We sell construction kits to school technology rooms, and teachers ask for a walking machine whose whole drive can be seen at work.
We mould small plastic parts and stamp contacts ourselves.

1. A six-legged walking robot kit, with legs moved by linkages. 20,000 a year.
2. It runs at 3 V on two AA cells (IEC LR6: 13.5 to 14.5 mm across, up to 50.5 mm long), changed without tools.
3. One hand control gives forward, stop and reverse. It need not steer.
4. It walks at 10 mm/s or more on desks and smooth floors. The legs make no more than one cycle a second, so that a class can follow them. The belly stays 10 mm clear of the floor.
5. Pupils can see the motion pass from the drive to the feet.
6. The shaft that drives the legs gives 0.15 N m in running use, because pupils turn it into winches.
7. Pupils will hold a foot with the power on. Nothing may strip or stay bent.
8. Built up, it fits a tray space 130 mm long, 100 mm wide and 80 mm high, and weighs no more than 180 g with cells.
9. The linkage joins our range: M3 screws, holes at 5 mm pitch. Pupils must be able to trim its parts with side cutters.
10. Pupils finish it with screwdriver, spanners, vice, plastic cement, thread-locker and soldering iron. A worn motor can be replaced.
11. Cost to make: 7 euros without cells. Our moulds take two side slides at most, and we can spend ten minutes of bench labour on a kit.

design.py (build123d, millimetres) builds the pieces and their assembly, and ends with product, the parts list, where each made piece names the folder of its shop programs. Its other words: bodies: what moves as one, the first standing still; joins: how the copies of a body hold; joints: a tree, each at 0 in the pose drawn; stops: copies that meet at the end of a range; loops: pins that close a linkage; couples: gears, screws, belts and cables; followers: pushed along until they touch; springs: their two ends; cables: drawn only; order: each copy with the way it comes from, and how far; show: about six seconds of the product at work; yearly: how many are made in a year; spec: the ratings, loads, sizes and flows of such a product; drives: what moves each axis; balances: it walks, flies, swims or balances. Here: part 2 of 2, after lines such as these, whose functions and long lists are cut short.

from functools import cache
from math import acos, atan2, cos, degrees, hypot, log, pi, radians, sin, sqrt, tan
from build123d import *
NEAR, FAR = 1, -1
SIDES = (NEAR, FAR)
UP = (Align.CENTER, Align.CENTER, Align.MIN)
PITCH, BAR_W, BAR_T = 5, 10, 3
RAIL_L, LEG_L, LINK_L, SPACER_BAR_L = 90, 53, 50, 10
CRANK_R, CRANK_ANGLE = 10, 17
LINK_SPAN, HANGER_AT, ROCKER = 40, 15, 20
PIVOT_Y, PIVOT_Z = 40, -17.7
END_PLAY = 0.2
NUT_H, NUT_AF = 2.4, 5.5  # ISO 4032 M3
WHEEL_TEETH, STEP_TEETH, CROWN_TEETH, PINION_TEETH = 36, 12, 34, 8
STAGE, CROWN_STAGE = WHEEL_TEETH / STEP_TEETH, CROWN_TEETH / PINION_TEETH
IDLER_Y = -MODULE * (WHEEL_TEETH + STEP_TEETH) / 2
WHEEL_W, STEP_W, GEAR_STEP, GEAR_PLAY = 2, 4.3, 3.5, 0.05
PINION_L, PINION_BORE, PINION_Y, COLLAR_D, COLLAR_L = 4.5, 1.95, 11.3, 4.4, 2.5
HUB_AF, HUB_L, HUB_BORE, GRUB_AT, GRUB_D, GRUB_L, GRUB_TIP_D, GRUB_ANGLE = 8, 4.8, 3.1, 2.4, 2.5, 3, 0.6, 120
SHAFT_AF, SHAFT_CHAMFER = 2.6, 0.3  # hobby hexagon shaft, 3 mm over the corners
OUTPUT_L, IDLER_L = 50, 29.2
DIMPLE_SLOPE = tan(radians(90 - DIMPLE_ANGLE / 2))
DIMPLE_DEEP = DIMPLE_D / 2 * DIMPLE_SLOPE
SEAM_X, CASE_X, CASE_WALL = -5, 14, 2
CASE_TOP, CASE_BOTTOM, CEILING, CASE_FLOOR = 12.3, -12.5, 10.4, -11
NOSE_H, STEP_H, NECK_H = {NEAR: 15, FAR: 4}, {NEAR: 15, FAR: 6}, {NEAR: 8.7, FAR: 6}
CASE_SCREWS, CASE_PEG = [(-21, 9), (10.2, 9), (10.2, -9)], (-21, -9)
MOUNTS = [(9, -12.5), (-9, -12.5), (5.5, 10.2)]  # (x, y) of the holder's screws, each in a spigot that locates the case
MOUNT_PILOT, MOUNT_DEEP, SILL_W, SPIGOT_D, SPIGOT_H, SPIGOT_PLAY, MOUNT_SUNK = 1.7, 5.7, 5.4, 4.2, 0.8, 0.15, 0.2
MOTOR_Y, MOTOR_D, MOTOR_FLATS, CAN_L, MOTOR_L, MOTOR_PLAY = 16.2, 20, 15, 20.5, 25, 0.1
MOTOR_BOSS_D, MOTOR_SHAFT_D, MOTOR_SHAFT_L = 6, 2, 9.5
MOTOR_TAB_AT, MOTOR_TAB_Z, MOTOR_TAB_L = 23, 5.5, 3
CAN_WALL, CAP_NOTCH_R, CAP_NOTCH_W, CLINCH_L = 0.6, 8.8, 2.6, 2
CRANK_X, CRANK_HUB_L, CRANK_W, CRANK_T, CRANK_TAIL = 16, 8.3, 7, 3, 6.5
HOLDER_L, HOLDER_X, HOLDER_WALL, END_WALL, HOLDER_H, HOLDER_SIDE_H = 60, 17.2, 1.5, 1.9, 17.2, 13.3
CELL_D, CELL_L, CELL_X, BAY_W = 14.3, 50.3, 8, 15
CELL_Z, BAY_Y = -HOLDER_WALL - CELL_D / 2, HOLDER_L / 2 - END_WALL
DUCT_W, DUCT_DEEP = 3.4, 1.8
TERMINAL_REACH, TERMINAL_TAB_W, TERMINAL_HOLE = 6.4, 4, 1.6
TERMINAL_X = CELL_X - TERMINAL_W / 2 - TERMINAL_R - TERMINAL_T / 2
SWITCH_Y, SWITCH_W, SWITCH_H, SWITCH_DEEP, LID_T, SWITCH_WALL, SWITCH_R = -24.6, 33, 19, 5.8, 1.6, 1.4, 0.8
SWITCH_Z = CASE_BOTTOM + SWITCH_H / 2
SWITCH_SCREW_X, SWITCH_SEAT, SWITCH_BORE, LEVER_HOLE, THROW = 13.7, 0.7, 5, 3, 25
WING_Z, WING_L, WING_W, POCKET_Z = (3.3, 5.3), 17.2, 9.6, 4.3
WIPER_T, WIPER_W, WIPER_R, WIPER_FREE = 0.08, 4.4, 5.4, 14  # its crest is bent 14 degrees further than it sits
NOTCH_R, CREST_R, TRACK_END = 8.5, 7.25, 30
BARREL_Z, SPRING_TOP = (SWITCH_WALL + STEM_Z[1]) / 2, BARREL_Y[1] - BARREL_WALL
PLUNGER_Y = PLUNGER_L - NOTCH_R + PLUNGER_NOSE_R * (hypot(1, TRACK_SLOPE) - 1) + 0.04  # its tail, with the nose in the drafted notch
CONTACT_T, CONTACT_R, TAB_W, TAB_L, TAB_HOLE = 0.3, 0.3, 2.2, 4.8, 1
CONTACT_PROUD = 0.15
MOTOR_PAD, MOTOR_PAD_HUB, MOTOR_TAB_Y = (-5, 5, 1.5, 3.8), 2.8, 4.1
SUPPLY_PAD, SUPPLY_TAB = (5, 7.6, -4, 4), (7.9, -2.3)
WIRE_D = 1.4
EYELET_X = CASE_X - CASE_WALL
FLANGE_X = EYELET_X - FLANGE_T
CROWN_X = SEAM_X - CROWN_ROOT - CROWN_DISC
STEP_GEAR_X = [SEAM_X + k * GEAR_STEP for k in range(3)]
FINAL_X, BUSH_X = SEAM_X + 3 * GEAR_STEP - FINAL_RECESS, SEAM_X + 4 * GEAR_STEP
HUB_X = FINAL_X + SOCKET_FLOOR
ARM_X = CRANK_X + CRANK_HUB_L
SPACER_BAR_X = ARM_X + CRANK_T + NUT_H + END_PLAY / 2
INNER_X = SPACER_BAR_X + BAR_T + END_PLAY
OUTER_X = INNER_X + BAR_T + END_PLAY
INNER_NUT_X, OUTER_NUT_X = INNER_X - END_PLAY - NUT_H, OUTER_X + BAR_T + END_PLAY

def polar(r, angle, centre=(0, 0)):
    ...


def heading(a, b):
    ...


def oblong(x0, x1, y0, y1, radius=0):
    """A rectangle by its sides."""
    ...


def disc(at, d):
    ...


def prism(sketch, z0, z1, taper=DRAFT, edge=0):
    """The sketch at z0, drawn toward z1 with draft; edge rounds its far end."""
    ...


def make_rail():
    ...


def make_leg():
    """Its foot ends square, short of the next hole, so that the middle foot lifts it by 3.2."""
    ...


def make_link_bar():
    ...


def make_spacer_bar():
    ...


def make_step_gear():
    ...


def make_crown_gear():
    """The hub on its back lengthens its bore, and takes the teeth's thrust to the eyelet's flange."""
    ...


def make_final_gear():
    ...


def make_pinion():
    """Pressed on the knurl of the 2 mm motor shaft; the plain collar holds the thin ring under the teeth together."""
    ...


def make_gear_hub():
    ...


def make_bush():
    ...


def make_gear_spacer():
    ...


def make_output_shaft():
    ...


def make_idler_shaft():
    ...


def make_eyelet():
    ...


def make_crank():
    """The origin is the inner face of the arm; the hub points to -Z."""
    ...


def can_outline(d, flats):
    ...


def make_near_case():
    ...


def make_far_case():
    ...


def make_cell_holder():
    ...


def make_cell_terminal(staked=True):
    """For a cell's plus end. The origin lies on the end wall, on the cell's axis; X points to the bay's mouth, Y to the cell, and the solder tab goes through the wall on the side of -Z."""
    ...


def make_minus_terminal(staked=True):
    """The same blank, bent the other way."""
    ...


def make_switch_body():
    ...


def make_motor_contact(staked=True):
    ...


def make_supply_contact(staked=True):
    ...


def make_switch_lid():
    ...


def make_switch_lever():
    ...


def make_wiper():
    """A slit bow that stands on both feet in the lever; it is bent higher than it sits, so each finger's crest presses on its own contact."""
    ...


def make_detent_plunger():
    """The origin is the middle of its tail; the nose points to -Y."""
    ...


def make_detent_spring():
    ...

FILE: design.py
# ---------------------------------------------------------------- bought parts

def make_motor_can():
    with BuildPart() as can:
        add(prism(can_outline(MOTOR_D, MOTOR_FLATS), -CAN_L, 0, taper=0, edge=0.8))
        Cylinder(MOTOR_BOSS_D / 2, 1.6, align=UP)
        add(prism(can_outline(MOTOR_D - 2 * CAN_WALL, MOTOR_FLATS - 2 * CAN_WALL), -CAN_L, -0.8, taper=0), mode=Mode.SUBTRACT)
        for hand in (-1, 1):  # tongues, clinched into the cap's notches
            add(prism(oblong(hand * CAP_NOTCH_R, hand * (MOTOR_D / 2 - 0.3), 0.2 - CAP_NOTCH_W / 2, CAP_NOTCH_W / 2 - 0.2), 0.5 - CAN_L, -CAN_L - CLINCH_L, taper=0))
        Hole(MOTOR_SHAFT_D / 2 + 0.02)
    return can.part


def make_motor_magnet():
    with BuildPart() as magnet:
        with BuildSketch(Plane.XY.offset(-16)):
            Circle(MOTOR_D / 2 - CAN_WALL)
            Circle(6.7, mode=Mode.SUBTRACT)
            add(oblong(3, MOTOR_D, -6, 6), mode=Mode.INTERSECT)
        extrude(amount=12)
    return magnet.part


def make_motor_cap():
    with BuildPart() as cap:
        add(prism(can_outline(MOTOR_D, MOTOR_FLATS), -CAN_L, -MOTOR_L, taper=0, edge=0.3))
        add(prism(disc((0, 0), 10), -MOTOR_L, -MOTOR_L - 2, taper=0, edge=0.5))
        add(prism(disc((0, 0), 7), -CAN_L, -MOTOR_L + 1, taper=0), mode=Mode.SUBTRACT)
        for hand in (-1, 1):
            add(prism(oblong(hand * CAP_NOTCH_R, hand * MOTOR_D, -CAP_NOTCH_W / 2, CAP_NOTCH_W / 2), -CAN_L, -MOTOR_L, taper=0), mode=Mode.SUBTRACT)
            with Locations((hand * MOTOR_TAB_Z, 0, -MOTOR_TAB_AT)):
                Box(0.3, MOTOR_FLATS, 2.4, align=(Align.CENTER, Align.MIN, Align.CENTER), mode=Mode.SUBTRACT)
        Hole(MOTOR_SHAFT_D / 2 + 0.02)
    return cap.part


def make_motor_tab():
    reach = MOTOR_FLATS / 2 + MOTOR_TAB_L
    with BuildPart() as tab:
        with BuildSketch(Plane.YZ):
            add(oblong(0, reach, -1.2, 1.2, 0.6))
            add(disc((reach - 1.2, 0), TAB_HOLE), mode=Mode.SUBTRACT)
        extrude(amount=0.15, both=True)
    return tab.part


def make_motor_rotor():
    with BuildPart() as rotor:  # three poles, windings and commutator
        add(prism(disc((0, 0), MOTOR_SHAFT_D), -MOTOR_L - 2.5, MOTOR_SHAFT_L, taper=0, edge=0.2))
        with BuildSketch(Plane.XY.offset(-14)):
            Circle(6.4)
            with PolarLocations(6, 3):
                Rectangle(3, 1.6, mode=Mode.SUBTRACT)
        extrude(amount=8)
        add(prism(disc((0, 0), 10), -17, -3, taper=0, edge=1.5))
        add(prism(disc((0, 0), 3.6), -MOTOR_L + 1.2, -1, taper=0))
    return rotor.part


def make_cell():
    with BuildPart() as cell:
        Cylinder(CELL_D / 2, CELL_L - 1.2, align=UP)
        fillet(cell.edges().filter_by(GeomType.CIRCLE), 0.45)
        Cylinder(2.55, CELL_L, align=UP)
    return cell.part


def cross_recess(top, d):
    with BuildPart() as recess:
        with BuildSketch(Plane.XY.offset(top - 0.5 * d)):
            Rectangle(d, 0.22 * d)
            Rectangle(0.22 * d, d)
        extrude(amount=0.5 * d)
        with Locations((0, 0, top - 0.5 * d)):
            Cone(0.15 * d, 0.5 * d, 0.5 * d, align=UP, mode=Mode.INTERSECT)
    return recess.part


def screw(d, length, head_d, head_h, tapping=False, sunk=False):
    """A cross-recess screw with a pan or a countersunk head."""
    r, point = d / 2, (0.8 * d, 0.1 * d) if tapping else (0.12 * d, 0.38 * d)
    with BuildPart() as fastener:
        with BuildSketch(Plane.XZ):
            with BuildLine():
                shank = [(0, -length), (point[1], -length), (r, point[0] - length)]
                if sunk:
                    Polyline(*shank, (r, -head_h), (head_d / 2, 0), (0, 0), close=True)
                else:
                    Polyline((0.29 * head_d, head_h), (0, head_h), *shank, (r, 0), (head_d / 2, 0), (head_d / 2, 0.45 * head_h))
                    TangentArc((head_d / 2, 0.45 * head_h), (0.29 * head_d, head_h), tangent=(-0.15, 1))
            make_face()
        revolve(axis=Axis.Z)
        add(cross_recess(0 if sunk else head_h, d), mode=Mode.SUBTRACT)
    return fastener.part


def make_m3_screw(length):
    return screw(3, length, 5.6, 2.4)


def make_nut():
    with BuildPart() as nut:
        with BuildSketch():
            RegularPolygon(NUT_AF / 2, 6, major_radius=False)
        extrude(amount=NUT_H)
        with BuildSketch(Plane.XZ):
            Polygon((1.5, 0), (NUT_AF / 2 - 0.05, 0), (3.3, 0.4), (3.3, NUT_H - 0.4), (NUT_AF / 2 - 0.05, NUT_H), (1.5, NUT_H), align=None)
        revolve(axis=Axis.Z, mode=Mode.INTERSECT)
    return nut.part


GRUB_POINT = (GRUB_D - GRUB_TIP_D) / 2 * DIMPLE_SLOPE


def make_grub_screw():
    with BuildPart() as grub:
        with BuildSketch(Plane.XZ):
            Polygon((0, -GRUB_L), (GRUB_TIP_D / 2, -GRUB_L), (GRUB_D / 2, GRUB_POINT - GRUB_L), (GRUB_D / 2, 0), (0, 0), align=None)
        revolve(axis=Axis.Z)
        with BuildSketch():
            RegularPolygon(0.65, 6, major_radius=False)
        extrude(amount=-1.2, mode=Mode.SUBTRACT)
    return grub.part


# ---------------------------------------------------------------- the pose

def knee(a, ra, b, rb, hand):
    """Where a link of length ra from a meets one of length rb from b."""
    d = hypot(b[0] - a[0], b[1] - a[1])
    return polar(ra, heading(a, b) + hand * degrees(acos((ra * ra + d * d - rb * rb) / (2 * ra * d))), a)


def linkage(side):
    """The (y, z) of every pivot of one side."""
    angle = CRANK_ANGLE + 180 * (side == FAR)
    at = {"angle": angle, "pin": polar(CRANK_R, angle), "front hip": (-PIVOT_Y, PIVOT_Z), "rear hip": (PIVOT_Y, PIVOT_Z)}
    for end, hand in (("front", 1), ("rear", -1)):
        at[f"{end} top"] = knee(at[f"{end} hip"], ROCKER, at["pin"], LINK_SPAN, hand)
        at[f"{end} hanger"] = polar(HANGER_AT, heading(at["pin"], at[f"{end} top"]), at["pin"])
    at["foot"] = knee(at["front hanger"], LINK_SPAN, at["rear hanger"], LINK_SPAN, -1)
    return at


POSE = {side: linkage(side) for side in SIDES}
FEET = [(f"{end} top", f"{end} hip", LEG_L) for end in ("front", "rear")] + [(f"{end} hanger", "foot", LINK_L) for end in ("front", "rear")]
AXIS_Z = -min(polar(BAR_W / 2, heading(at[a], at[b]) + turn, polar(length - PITCH, heading(at[a], at[b]), at[a]))[1]
              for at in POSE.values() for a, b, length in FEET for turn in (-90, 90))


def meshed(angle, toward):
    """The angle of a 12-tooth pinion that lies toward that side of a 36-tooth wheel standing at angle."""
    return toward + 180 + 180 / STEP_TEETH - (angle - toward) * STAGE


GEAR_3_ANGLE = meshed(CRANK_ANGLE, 180)
GEAR_2_ANGLE = meshed(GEAR_3_ANGLE, 0)
GEAR_1_ANGLE = meshed(GEAR_2_ANGLE, 180)
CROWN_ANGLE = meshed(GEAR_1_ANGLE, 0)
PINION_ANGLE = CROWN_ANGLE * CROWN_STAGE + 180 / PINION_TEETH


def spot(x, y, z):
    return [x, y, z + AXIS_Z]


def across(side, x, at=(0, 0), angle=0, way=1):
    """A place on a cross axis: Z points outward on that side (inward with way=-1), X along angle."""
    return Plane(spot(side * x, *at), x_dir=(0, *polar(1, angle)), z_dir=(side * way, 0, 0)).location


def bar_place(side, x, start, end):
    at = POSE[side]
    return across(side, x, at[start], heading(at[start], at[end]))


def on_motor(y, x_dir=(0, 0, -1), z=0):
    return Plane(spot(SEAM_X, y, z), x_dir=x_dir, z_dir=(0, -1, 0)).location


def on_switch(z, x=0, y=0, angle=0):
    return Plane(spot(x, SWITCH_Y - z, SWITCH_Z + y), x_dir=(1, 0, 0), z_dir=(0, -1, 0)).location * Rot(0, 0, angle)


def terminal_place(hand, end):
    return Plane(spot(hand * CELL_X, end * BAY_Y, EYE_Z), x_dir=(0, 0, -1), z_dir=(-end, 0, 0)).location


SHORT_PIVOTS = ("front top", "front hanger", "foot", "rear hanger", "rear top")
LINK_BARS = (("front link", INNER_X, "pin", "front top"), ("rear link", OUTER_X, "pin", "rear top"),
             ("front strut", OUTER_X, "front hanger", "foot"), ("rear strut", INNER_X, "rear hanger", "foot"))
LEGS = (("front", OUTER_X), ("rear", INNER_X))
EYE_Y, EYE_Z = BAY_Y + TERMINAL_REACH - TERMINAL_TAB_W / 2, CASE_BOTTOM + CELL_Z
SHAFT_ANGLE = CRANK_ANGLE + GRUB_ANGLE - 90
HUB_PLACE = across(NEAR, HUB_X, angle=SHAFT_ANGLE)
GRUB_TOP = SHAFT_AF / 2 - DIMPLE_DEEP + GRUB_TIP_D / 2 * DIMPLE_SLOPE + GRUB_L
PINION_X_DIR = (-cos(radians(PINION_ANGLE)), 0, sin(radians(PINION_ANGLE)))

if __name__ == "__main__":
    rail, leg, link_bar, spacer_bar = make_rail(), make_leg(), make_link_bar(), make_spacer_bar()
    step_gear, eyelet, crank = make_step_gear(), make_eyelet(), make_crank()
    terminal, minus_terminal = make_cell_terminal(), make_minus_terminal()
    motor_contact, supply_contact, wiper = make_motor_contact(), make_supply_contact(), make_wiper()
    magnet, motor_tab, cell, nut = make_motor_magnet(), make_motor_tab(), make_cell(), make_nut()
    pivot_screw, crank_pin, stand_off = make_m3_screw(10), make_m3_screw(20), make_m3_screw(25)
    case_screw, switch_screw = screw(2.9, 12, 5.5, 2.4, tapping=True), screw(2.2, 6, 4.2, 1.8, tapping=True)
    holder_screw = screw(2.2, 6.5, 4.4, 1.1, tapping=True, sunk=True)
    assembly = Compound(children=[
        across(NEAR, SEAM_X) * make_near_case(),  # Near case-1
        across(NEAR, SEAM_X) * make_far_case(),  # Far case-1
        *[across(FAR, (NOSE_H if at[0] < 0 else STEP_H)[FAR] - SEAM_X, at) * case_screw for at in CASE_SCREWS],  # Case screw
        *[across(side, EYELET_X, (y, 0)) * eyelet for side in SIDES for y in (0, IDLER_Y)],  # Eyelet
        across(NEAR, -OUTPUT_L / 2, angle=SHAFT_ANGLE) * make_output_shaft(),  # Output shaft-1
        across(NEAR, -IDLER_L / 2, (IDLER_Y, 0)) * make_idler_shaft(),  # Idler shaft-1
        across(NEAR, BUSH_X, (IDLER_Y, 0)) * make_bush(),  # Bush-1
        across(NEAR, GEAR_PLAY - FLANGE_X, (IDLER_Y, 0)) * make_gear_spacer(),  # Gear spacer-1
        across(NEAR, CROWN_X, angle=CROWN_ANGLE) * make_crown_gear(),  # Crown gear-1
        across(NEAR, STEP_GEAR_X[0], (IDLER_Y, 0), GEAR_1_ANGLE) * step_gear,  # Step gear-1
        across(NEAR, STEP_GEAR_X[1], (0, 0), GEAR_2_ANGLE) * step_gear,  # Step gear-2
        across(NEAR, STEP_GEAR_X[2], (IDLER_Y, 0), GEAR_3_ANGLE) * step_gear,  # Step gear-3
        across(NEAR, FINAL_X, angle=CRANK_ANGLE) * make_final_gear(),  # Final gear-1
        HUB_PLACE * make_gear_hub(),  # Gear hub-1
        HUB_PLACE * Location((0, GRUB_TOP, GRUB_AT), (-90, 0, 0)) * make_grub_screw(),  # Grub screw-1
        on_motor(MOTOR_Y) * make_motor_can(),  # Motor can-1
        on_motor(MOTOR_Y) * make_motor_cap(),  # Motor cap-1
        *[on_motor(MOTOR_Y, (0, 0, hand)) * magnet for hand in (1, -1)],  # Motor magnet
        *[on_motor(MOTOR_Y + MOTOR_TAB_AT, z=hand * MOTOR_TAB_Z) * motor_tab for hand in (1, -1)],  # Motor tab
        on_motor(MOTOR_Y) * make_motor_rotor(),  # Motor rotor-1
        on_motor(PINION_Y, PINION_X_DIR) * make_pinion(),  # Pinion-1
        *[across(side, ARM_X, angle=POSE[side]["angle"]) * crank for side in SIDES],  # Crank
        *[across(side, ARM_X, POSE[side]["pin"], way=-1) * crank_pin for side in SIDES],  # Crank pin
        *[across(side, x, POSE[side]["pin"], 90) * nut for side in SIDES for x in (ARM_X + CRANK_T, OUTER_NUT_X)],  # Crank nut
        *[across(side, SPACER_BAR_X, POSE[side]["pin"], 100) * spacer_bar for side in SIDES],  # Spacer bar
        Location(spot(0, 0, CASE_BOTTOM)) * make_cell_holder(),  # Cell holder-1
        *[Location(spot(*at, CASE_BOTTOM - HOLDER_WALL + MOUNT_SUNK), (180, 0, 0)) * holder_screw for at in MOUNTS],  # Holder screw
        *[terminal_place(side, -side) * terminal for side in SIDES],  # Cell terminal
        *[terminal_place(side, side) * minus_terminal for side in SIDES],  # Minus terminal
        *[Plane(spot(side * CELL_X, side * CELL_L / 2, CASE_BOTTOM + CELL_Z), z_dir=(0, -side, 0)).location * cell for side in SIDES],  # Cell
        on_switch(0) * make_switch_body(),  # Switch body-1
        on_switch(SWITCH_DEEP) * make_switch_lid(),  # Switch lid-1
        on_switch(0) * make_switch_lever(),  # Switch lever-1
        *[on_switch(SWITCH_DEEP - CONTACT_PROUD, angle=angle) * motor_contact for angle in (0, 180)],  # Motor contact
        *[on_switch(SWITCH_DEEP - CONTACT_PROUD, angle=angle) * supply_contact for angle in (0, 180)],  # Supply contact
        *[on_switch(POCKET_Z, side * WIPER_R, angle=90) * Rot(90, 0, 0) * wiper for side in SIDES],  # Wiper
        on_switch(BARREL_Z, y=SPRING_TOP) * Rot(90, 0, 0) * make_detent_spring(),  # Detent spring-1
        on_switch(BARREL_Z, y=PLUNGER_Y) * make_detent_plunger(),  # Detent plunger-1
        *[on_switch(SWITCH_DEEP + LID_T - SWITCH_SEAT, side * SWITCH_SCREW_X) * switch_screw for side in SIDES],  # Switch screw
        *[across(side, HOLDER_X, POSE[side]["front hip"]) * rail for side in SIDES],  # Rail
        *[across(side, HOLDER_X, POSE[side][f"{end} hip"], way=-1) * stand_off for side in SIDES for end, _ in LEGS],  # Stand-off screw
        *[across(side, HOLDER_X + BAR_T, POSE[side][f"{end} hip"]) * nut for side in SIDES for end, _ in LEGS],  # Rail nut
        *[across(side, x - END_PLAY - NUT_H, POSE[side][f"{end} hip"]) * nut for side in SIDES for end, x in LEGS],  # Inner leg nut
        *[across(side, x + BAR_T + END_PLAY, POSE[side][f"{end} hip"], 90) * nut for side in SIDES for end, x in LEGS],  # Outer leg nut
        *[bar_place(side, x, f"{end} top", f"{end} hip") * leg for side in SIDES for end, x in LEGS],  # Leg
        *[bar_place(side, x, start, end) * link_bar for side in SIDES for _, x, start, end in LINK_BARS],  # Link bar
        *[across(side, OUTER_X + BAR_T, POSE[side][name], 20) * pivot_screw for side in SIDES for name in SHORT_PIVOTS],  # Pivot screw
        *[across(side, INNER_NUT_X, POSE[side][name], 90) * nut for side in SIDES for name in SHORT_PIVOTS],  # Pivot nut
    ])

# ---------------------------------------------------------------- the product

TAN, YELLOW = "#b59f68 plastic", "#e8c419 plastic"
MOTOR = "130 brushed DC motor 3 V 2.1 A, knurled shaft"
MADE = {
    "Near case": ("ABS", "clear"), "Far case": ("ABS", "clear"), "Crank": ("acetal (POM)", "#2b2d2d plastic"),
    "Pinion": ("acetal (POM)", "#8e5fc2 plastic"), "Crown gear": ("acetal (POM)", YELLOW), "Step gear": ("acetal (POM)", "#1438d8 plastic"),
    "Final gear": ("acetal (POM)", YELLOW), "Bush": ("acetal (POM)", YELLOW), "Gear spacer": ("acetal (POM)", YELLOW),
    "Gear hub": ("brass C360", "brass"), "Eyelet": ("brass C260", "brass"),
    "Output shaft": ("steel C45", "nickel"), "Idler shaft": ("steel C45", "nickel"),
    "Rail": ("ABS", "clear"), "Leg": ("ABS", "clear"), "Link bar": ("ABS", "clear"), "Spacer bar": ("ABS", "clear"),  # in every clear piece ABS stands for its clear grade, MABS
    "Cell holder": ("ABS", "white plastic"), "Cell terminal": ("phosphor bronze", "nickel"), "Minus terminal": ("phosphor bronze", "nickel"),
    "Switch body": ("ABS", TAN), "Switch lid": ("ABS", TAN), "Switch lever": ("acetal (POM)", TAN),
    "Motor contact": ("brass C260", "nickel"), "Supply contact": ("brass C260", "nickel"),
    "Wiper": ("phosphor bronze", "nickel"), "Detent plunger": ("PA6", "white plastic"), "Detent spring": ("spring steel", "steel"),
}
PIECES = {name: {"folder": name.lower().replace(" ", "_"), "material": material, "finish": finish} for name, (material, finish) in MADE.items()}
for springy in ("Cell terminal", "Minus terminal", "Wiper"):
    PIECES[springy]["flexible"] = True
STAKED = {"Cell terminal": "Cell holder-1", "Minus terminal": "Cell holder-1", "Motor contact": "Switch lid-1", "Supply contact": "Switch lid-1"}
for staked_piece in STAKED:
    PIECES[staked_piece]["set"] = True
PIECES |= {
    "Motor can": {"bought": MOTOR, "material": "steel", "finish": "zinc steel", "grams": 6},
    "Motor magnet": {"bought": MOTOR, "material": "ferrite", "finish": "dark grey paint", "grams": 2},
    "Motor cap": {"bought": MOTOR, "material": "PA6", "finish": "#d9d8b0 plastic", "grams": 1.3},
    "Motor tab": {"bought": MOTOR, "material": "brass", "finish": "nickel"},
    "Motor rotor": {"bought": MOTOR, "material": "steel", "finish": "copper", "grams": 6.5},
    "Cell": {"bought": "CELL AA", "finish": "#b8922e paint", "grams": 23},
    "Case screw": {"bought": "TAPPING 2.9x12"}, "Switch screw": {"bought": "TAPPING 2.2x6"},
    "Holder screw": {"bought": "ISO 7050 countersunk tapping screw ST2.2 x 6.5", "material": "steel", "finish": "zinc steel",
                     "threads": [{"male": True, "d": 2.2, "pitch": -0.8, "from": [0, 0, -1.1], "to": [0, 0, -6.5]}]},
    "Grub screw": {"bought": "ISO 4027 cone-point set screw M2.5 x 3", "material": "steel", "finish": "blackened steel",
                   "threads": [{"male": True, "d": GRUB_D, "pitch": 0.45, "from": [0, 0, 0], "to": [0, 0, GRUB_POINT - GRUB_L]}]},
    "Pivot screw": {"bought": "ISO7045 M3x10"}, "Crank pin": {"bought": "ISO7045 M3x20"}, "Stand-off screw": {"bought": "ISO7045 M3x25"},
    **{name: {"bought": "ISO4032 M3"} for name in ("Crank nut", "Rail nut", "Inner leg nut", "Outer leg nut", "Pivot nut")},
}


def copies(piece, *numbers):
    return [f"{piece}-{n}" for n in numbers]


ACROSS, ALONG, UPWARD = [1, 0, 0], [0, 1, 0], [0, 0, 1]
BODIES = {
    "frame": [],
    "crankshaft": ["Output shaft-1", "Gear hub-1", "Grub screw-1", "Final gear-1", *copies("Crank", 1, 2), *copies("Crank pin", 1, 2), *copies("Crank nut", 1, 2, 3, 4)],
    "third gear": ["Step gear-3"], "second gear": ["Step gear-2"], "first gear": ["Step gear-1"], "crown gear": ["Crown gear-1"],
    "rotor": ["Motor rotor-1", "Pinion-1"], "lever": ["Switch lever-1", "Wiper-1", "Wiper-2", "Detent spring-1"], "plunger": ["Detent plunger-1"],
}


def hinge(name, on, moves, at, axis=ACROSS, **more):
    return {"name": name, "type": "hinge", "on": on, "moves": moves, "at": at, "axis": axis, **more}


def in_barrel(y):
    return spot(0, SWITCH_Y - BARREL_Z, SWITCH_Z + y)


JOINTS = [
    hinge("crank", "frame", "crankshaft", spot(0, 0, 0)),
    hinge("third gear", "frame", "third gear", spot(STEP_GEAR_X[2], IDLER_Y, 0)),
    hinge("second gear", "frame", "second gear", spot(STEP_GEAR_X[1], 0, 0)),
    hinge("first gear", "frame", "first gear", spot(STEP_GEAR_X[0], IDLER_Y, 0)),
    hinge("crown gear", "frame", "crown gear", spot(CROWN_X, 0, 0)),
    hinge("motor", "frame", "rotor", spot(SEAM_X, MOTOR_Y, 0), ALONG),
    hinge("switch", "frame", "lever", spot(0, SWITCH_Y - WING_Z[0], SWITCH_Z), ALONG, range=[-THROW, THROW], holds_by=["Detent plunger-1", "Switch body-1"]),
    {"name": "detent", "type": "slide", "on": "lever", "moves": "plunger", "at": in_barrel(PLUNGER_Y), "axis": UPWARD, "range": [-0.1, NOTCH_R - CREST_R]},
]
LOOPS, SIDE_STEPS = [], []
for k, (side, hand) in enumerate(((NEAR, "left"), (FAR, "right"))):
    at, out = POSE[side], [side, 0, 0]
    front_leg, rear_leg = copies("Leg", 2 * k + 1, 2 * k + 2)
    front_link, rear_link, front_strut, rear_strut = copies("Link bar", *range(4 * k + 1, 4 * k + 5))
    screws, nuts = (copies(piece, *range(5 * k + 1, 5 * k + 6)) for piece in ("Pivot screw", "Pivot nut"))
    BODIES |= {  # a pivot screw and its nut float in both their bars, and are listed with the outer one
        f"{hand} front leg": [front_leg, screws[0], nuts[0]], f"{hand} rear leg": [rear_leg],
        f"{hand} front link": [front_link], f"{hand} rear link": [rear_link, *screws[3:], *nuts[3:]],
        f"{hand} front strut": [front_strut, *screws[1:3], *nuts[1:3]], f"{hand} rear strut": [rear_strut],
        f"{hand} spacer": [f"Spacer bar-{k + 1}"],
    }
    pivot = {name: spot(side * OUTER_X, *point) for name, point in at.items() if name != "angle"}
    JOINTS.append(hinge(f"{hand} spacer", "crankshaft", f"{hand} spacer", spot(side * SPACER_BAR_X, *at["pin"])))
    for end in ("front", "rear"):  # no stops: the loops swing each hip through 60 degrees and each strut through 28
        JOINTS += [hinge(f"{hand} {end} hip", "frame", f"{hand} {end} leg", pivot[f"{end} hip"]),
                   hinge(f"{hand} {end} link", "crankshaft", f"{hand} {end} link", pivot["pin"]),
                   hinge(f"{hand} {end} strut", f"{hand} {end} link", f"{hand} {end} strut", pivot[f"{end} hanger"])]
        LOOPS.append({"between": [f"{hand} {end} link", f"{hand} {end} leg"], "at": pivot[f"{end} top"], "axis": ACROSS})
    LOOPS.append({"between": [f"{hand} front strut", f"{hand} rear strut"], "at": pivot["foot"], "axis": ACROSS})
    pair, inward = (2 * k + 1, 2 * k + 2), [-side, 0, 0]
    SIDE_STEPS += [
        {"group": f"{hand} rail", "steps": [
            {"put": [f"Rail-{k + 1}"]},
            {"put": copies("Stand-off screw", *pair), "from": inward, "travel": 30},
            {"put": copies("Rail nut", *pair), "from": out, "travel": 25},
            {"put": copies("Inner leg nut", *pair), "from": out, "travel": 15}]},
        {"put": [f"@{hand} rail"], "from": out, "travel": 40},
        {"put": [f"Spacer bar-{k + 1}"], "from": out, "travel": 20},
        # bar by bar: first those that have a fixed pin, then one pivot at a time
        *[{"put": [bar], "from": out, "travel": 15} for bar in (rear_leg, front_link, front_leg, rear_link)],
        {"put": [f"Crank nut-{2 * k + 2}", *copies("Outer leg nut", *pair)], "from": out, "travel": 10},
    ]
    for n in (0, 4):
        SIDE_STEPS += [{"put": [screws[n]], "from": out, "travel": 15}, {"put": [nuts[n]], "from": inward, "travel": 4}]
    for n, strut, way in ((3, rear_strut, [0, *polar(1, heading(at["rear hanger"], at["foot"]))]), (1, front_strut, out)):
        SIDE_STEPS += [{"put": [strut], "from": way, "travel": 50},  # beside the crank, the nut is held in a spanner and the screw is driven into it
                       {"put": [nuts[n]], "from": UPWARD, "travel": 25}, {"put": [screws[n]], "from": out, "travel": 15}]
    SIDE_STEPS += [{"put": [screws[2]], "from": out, "travel": 15}, {"put": [nuts[2]], "from": inward, "travel": 4}]


def step(put, way=None, travel=0):
    return {"put": put if isinstance(put, list) else [put], **({"from": list(way), "travel": travel} if way else {})}


LEFT, RIGHT, FRONT, REAR, BELOW = (1, 0, 0), (-1, 0, 0), (0, -1, 0), (0, 1, 0), (0, 0, -1)
ORDER = [
    step("Near case-1"),
    step(copies("Eyelet", 1, 2), RIGHT, 25),
    # the grub screw is tightened into its dimple outside the case; the hub is then the shoulder on which shaft and gears stop
    {"group": "shaft", "steps": [step("Output shaft-1"), step("Gear hub-1", LEFT, 20), step("Grub screw-1", (0, *polar(1, CRANK_ANGLE + GRUB_ANGLE)), 12)]},
    step("@shaft", RIGHT, 40),
    step("Idler shaft-1", RIGHT, 30),
    *[step(name, RIGHT, 40) for name in ("Bush-1", "Final gear-1", "Step gear-3", "Step gear-2", "Step gear-1")],
    # the motor is laid into the open case: the halves close on its boss and flats, and the far half's hook comes behind its cap
    {"group": "motor", "steps": [step(["Motor can-1", "Motor cap-1", "Motor rotor-1", *copies("Motor magnet", 1, 2), *copies("Motor tab", 1, 2)]), step("Pinion-1", FRONT, 8)]},
    *[step(name, RIGHT, 40) for name in ("@motor", "Crown gear-1", "Gear spacer-1")],
    {"group": "far half", "steps": [step("Far case-1"), step(copies("Eyelet", 3, 4), LEFT, 15)]},
    step("@far half", RIGHT, 30),
    step(copies("Case screw", 1, 2, 3), RIGHT, 20),
    *[entry for k, (hand, way, back) in enumerate((("left", LEFT, RIGHT), ("right", RIGHT, LEFT))) for entry in (
        {"group": f"{hand} crank", "steps": [step(f"Crank-{k + 1}"), step(f"Crank pin-{k + 1}", back, 25), step(f"Crank nut-{2 * k + 1}", way, 20)]},
        step(f"@{hand} crank", way, 15))],
    {"group": "holder", "steps": [step("Cell holder-1"), step(["Cell terminal-1", "Minus terminal-2"], REAR, 10), step(["Cell terminal-2", "Minus terminal-1"], FRONT, 10)]},
    step("@holder", BELOW, 15),
    step(copies("Holder screw", 1, 2, 3), BELOW, 25),  # the white wires are then pushed through the duct
    {"group": "switch", "steps": [
        step("Switch body-1"),
        {"group": "lever", "steps": [step("Switch lever-1"), step("Detent spring-1", BELOW, 15), step("Detent plunger-1", BELOW, 8)]},
        step("@lever", FRONT, 10), step(copies("Wiper", 1, 2), FRONT, 6),
        {"group": "lid", "steps": [step("Switch lid-1"), step(copies("Motor contact", 1, 2) + copies("Supply contact", 1, 2), REAR, 8)]},
        step("@lid", FRONT, 8), step(copies("Switch screw", 1, 2), FRONT, 10)]},
    step("@switch", UPWARD, 30),
    *SIDE_STEPS,
    step(copies("Cell", 1, 2), BELOW, 20),
]

TAB_Y = SWITCH_Y - SWITCH_DEEP + CONTACT_PROUD - (CONTACT_T + CONTACT_R + TAB_L) + TAB_W / 2
SUPPLY_X, MOTOR_TAB_RISE = SUPPLY_TAB[0] + CONTACT_R + CONTACT_T / 2, MOTOR_TAB_Y + CONTACT_R + CONTACT_T / 2
DUCT_X, DUCT_Z = DUCT_W / 4, CASE_BOTTOM - DUCT_DEEP / 2
BRUSH_X, BRUSH_Y = SEAM_X + MOTOR_FLATS / 2 + MOTOR_TAB_L - 1.2, MOTOR_Y + MOTOR_TAB_AT


def wire(colour, *points):
    return {"d": WIRE_D, "finish": colour, "through": [["frame", spot(*at), list(way)] for at, way in points]}


BLUE, WHITE = "#141c70 plastic", "white plastic"
# One rail: two AA cells in series, 3 V, 0.15 A running free, 0.7 A at rated torque and 1.6 A stalled, on 0.2 mm2 stranded wire (4 A).
# Cell 1 plus -> front left terminal -> blue wire -> supply contact 1; cell 2 minus -> front right terminal -> blue wire -> supply contact 2;
# a blue jumper joins the rear terminals. The wipers lead the supply to the two motor contacts, straight or crossed, and white wires go on to the motor.
# Each wiper stays on its supply contact. The switch is the only driver and, at centre as drawn, the stop: it opens both poles.
# There is no brake, encoder, sensor, fuse or board.
CABLES = [
    wire(BLUE, ((SUPPLY_X, TAB_Y, SWITCH_Z + SUPPLY_TAB[1]), (0, -0.2, -1)), ((9.5, -35, -17), (0, 0, -1)), ((7.5, -38.5, -24), (-0.6, -0.6, -0.2)), ((TERMINAL_X, -EYE_Y, EYE_Z), (0, 1, 0.3))),
    wire(BLUE, ((-SUPPLY_X, TAB_Y, SWITCH_Z - SUPPLY_TAB[1]), (0, -1, -0.1)), ((-9, -42.5, -7), (0, 0, -1)), ((-TERMINAL_X, -EYE_Y, EYE_Z), (0.3, 0.8, -0.7))),
    wire(BLUE, ((TERMINAL_X, EYE_Y, EYE_Z), REAR), ((0, EYE_Y + TERMINAL_X, EYE_Z), RIGHT), ((-TERMINAL_X, EYE_Y, EYE_Z), FRONT)),
    wire(WHITE, ((0, TAB_Y, SWITCH_Z + MOTOR_TAB_RISE), (-0.1, -1, -0.3)), ((-DUCT_X, -40.5, -6), BELOW), ((-DUCT_X, -33, DUCT_Z), REAR), ((-DUCT_X, 0, DUCT_Z), REAR),
         ((-DUCT_X, 29, DUCT_Z), REAR), ((4, 35, -8), (0.2, 0.4, 1)), ((BRUSH_X, BRUSH_Y, MOTOR_TAB_Z), (-0.2, 0.3, 1))),
    wire(WHITE, ((0, TAB_Y, SWITCH_Z - MOTOR_TAB_RISE), (0.2, -0.6, -1)), ((DUCT_X, -31.5, DUCT_Z), REAR), ((DUCT_X, 0, DUCT_Z), REAR), ((DUCT_X, 30, DUCT_Z), REAR),
         ((4, 41, -19), (0.3, 1, 0)), ((5.5, 45.5, -14), (0, -0.2, 1)), ((BRUSH_X, BRUSH_Y, -MOTOR_TAB_Z), (-0.1, -0.4, 1))),
]

product = {
    "name": "Six-legged linkage walking robot",
    "yearly": 20000,
    "pieces": PIECES,
    "bodies": BODIES,

    "joins": [
        ["Pinion-1", "Motor rotor-1", "press"],
        *[[f"Eyelet-{n}", half, "press"] for half, numbers in (("Near case-1", (1, 2)), ("Far case-1", (3, 4))) for n in numbers],
        *[[f"Crank-{n}", "Output shaft-1", "press"] for n in (1, 2)],
        *[[copy, wall, "stake"] for piece, wall in STAKED.items() for copy in copies(piece, 1, 2)],
        *[[f"Cell-{n}", "Cell holder-1", "snap"] for n in (1, 2)],
        *[[f"Pivot nut-{n}", f"Pivot screw-{n}", "glue"] for n in range(1, 11)],
        *[[f"{piece} nut-{n}", f"Stand-off screw-{n}", "glue"] for piece in ("Rail", "Inner leg", "Outer leg") for n in (1, 2, 3, 4)],
        *[[f"Crank nut-{n}", f"Crank pin-{(n + 1) // 2}", "glue"] for n in (1, 2, 3, 4)],
        ["Grub screw-1", "Gear hub-1", "glue"],
        *[[copy, "Cell holder-1", "glue"] for copy in ("Rail-1", "Rail-2", "Switch body-1")],  # solvent cement over the pegs
    ],
    "joints": JOINTS,
    "loops": LOOPS,
    "stops": [{"joint": "switch", "at": at, "between": ["Switch lever-1", "Switch body-1"]} for at in (-THROW, THROW)],
    "couples": [
        {"follows": "third gear", "drive": "crank", "ratio": -STAGE, "between": ["Step gear-3", "Final gear-1"]},
        {"follows": "second gear", "drive": "third gear", "ratio": -STAGE, "between": ["Step gear-2", "Step gear-3"]},
        {"follows": "first gear", "drive": "second gear", "ratio": -STAGE, "between": ["Step gear-1", "Step gear-2"]},
        {"follows": "crown gear", "drive": "first gear", "ratio": -STAGE, "between": ["Crown gear-1", "Step gear-1"]},
        {"follows": "motor", "drive": "crown gear", "ratio": CROWN_STAGE, "between": ["Pinion-1", "Crown gear-1"]},
    ],
    "followers": [{"joint": "detent", "between": ["Detent plunger-1", "Switch body-1"], "toward": -1}],
    "springs": [{"copy": "Detent spring-1", "from": ["lever", in_barrel(SPRING_TOP)], "to": ["plunger", in_barrel(PLUNGER_Y)]}],
    # Behind cells, contacts and wires the motor runs 12,000 rpm free and stalls at 1.6 A and 2.5 mN m; the gears give 344.25:1 at about 45 %.
    # Walking takes under 0.02 N m. There is no clutch: a jam stalls the motor until it is switched off, and the gears bear that, though a foot held fast bends its hip.
    "drives": [{"joint": "crank", "by": ["Motor can-1", "Motor rotor-1"], "rated": 0.15, "peak": 0.39, "speed": 210}],
    "balances": True,
    "cables": CABLES,
    "order": ORDER,
    "show": [{"move": {"switch": THROW}, "seconds": 0.4}, {"move": {"crank": 720}, "seconds": 3.5, "steady": True},
             {"move": {"switch": -THROW}, "seconds": 0.5}, {"move": {"crank": 360}, "seconds": 1.75, "steady": True}, {"move": {"switch": 0}, "seconds": 0.3}],
    "spec": {"grams": 155, "volts": 3, "size": [116, 89, 65], "loads": [{"joint": "crank", "newton_metres": 0.15}]},
}
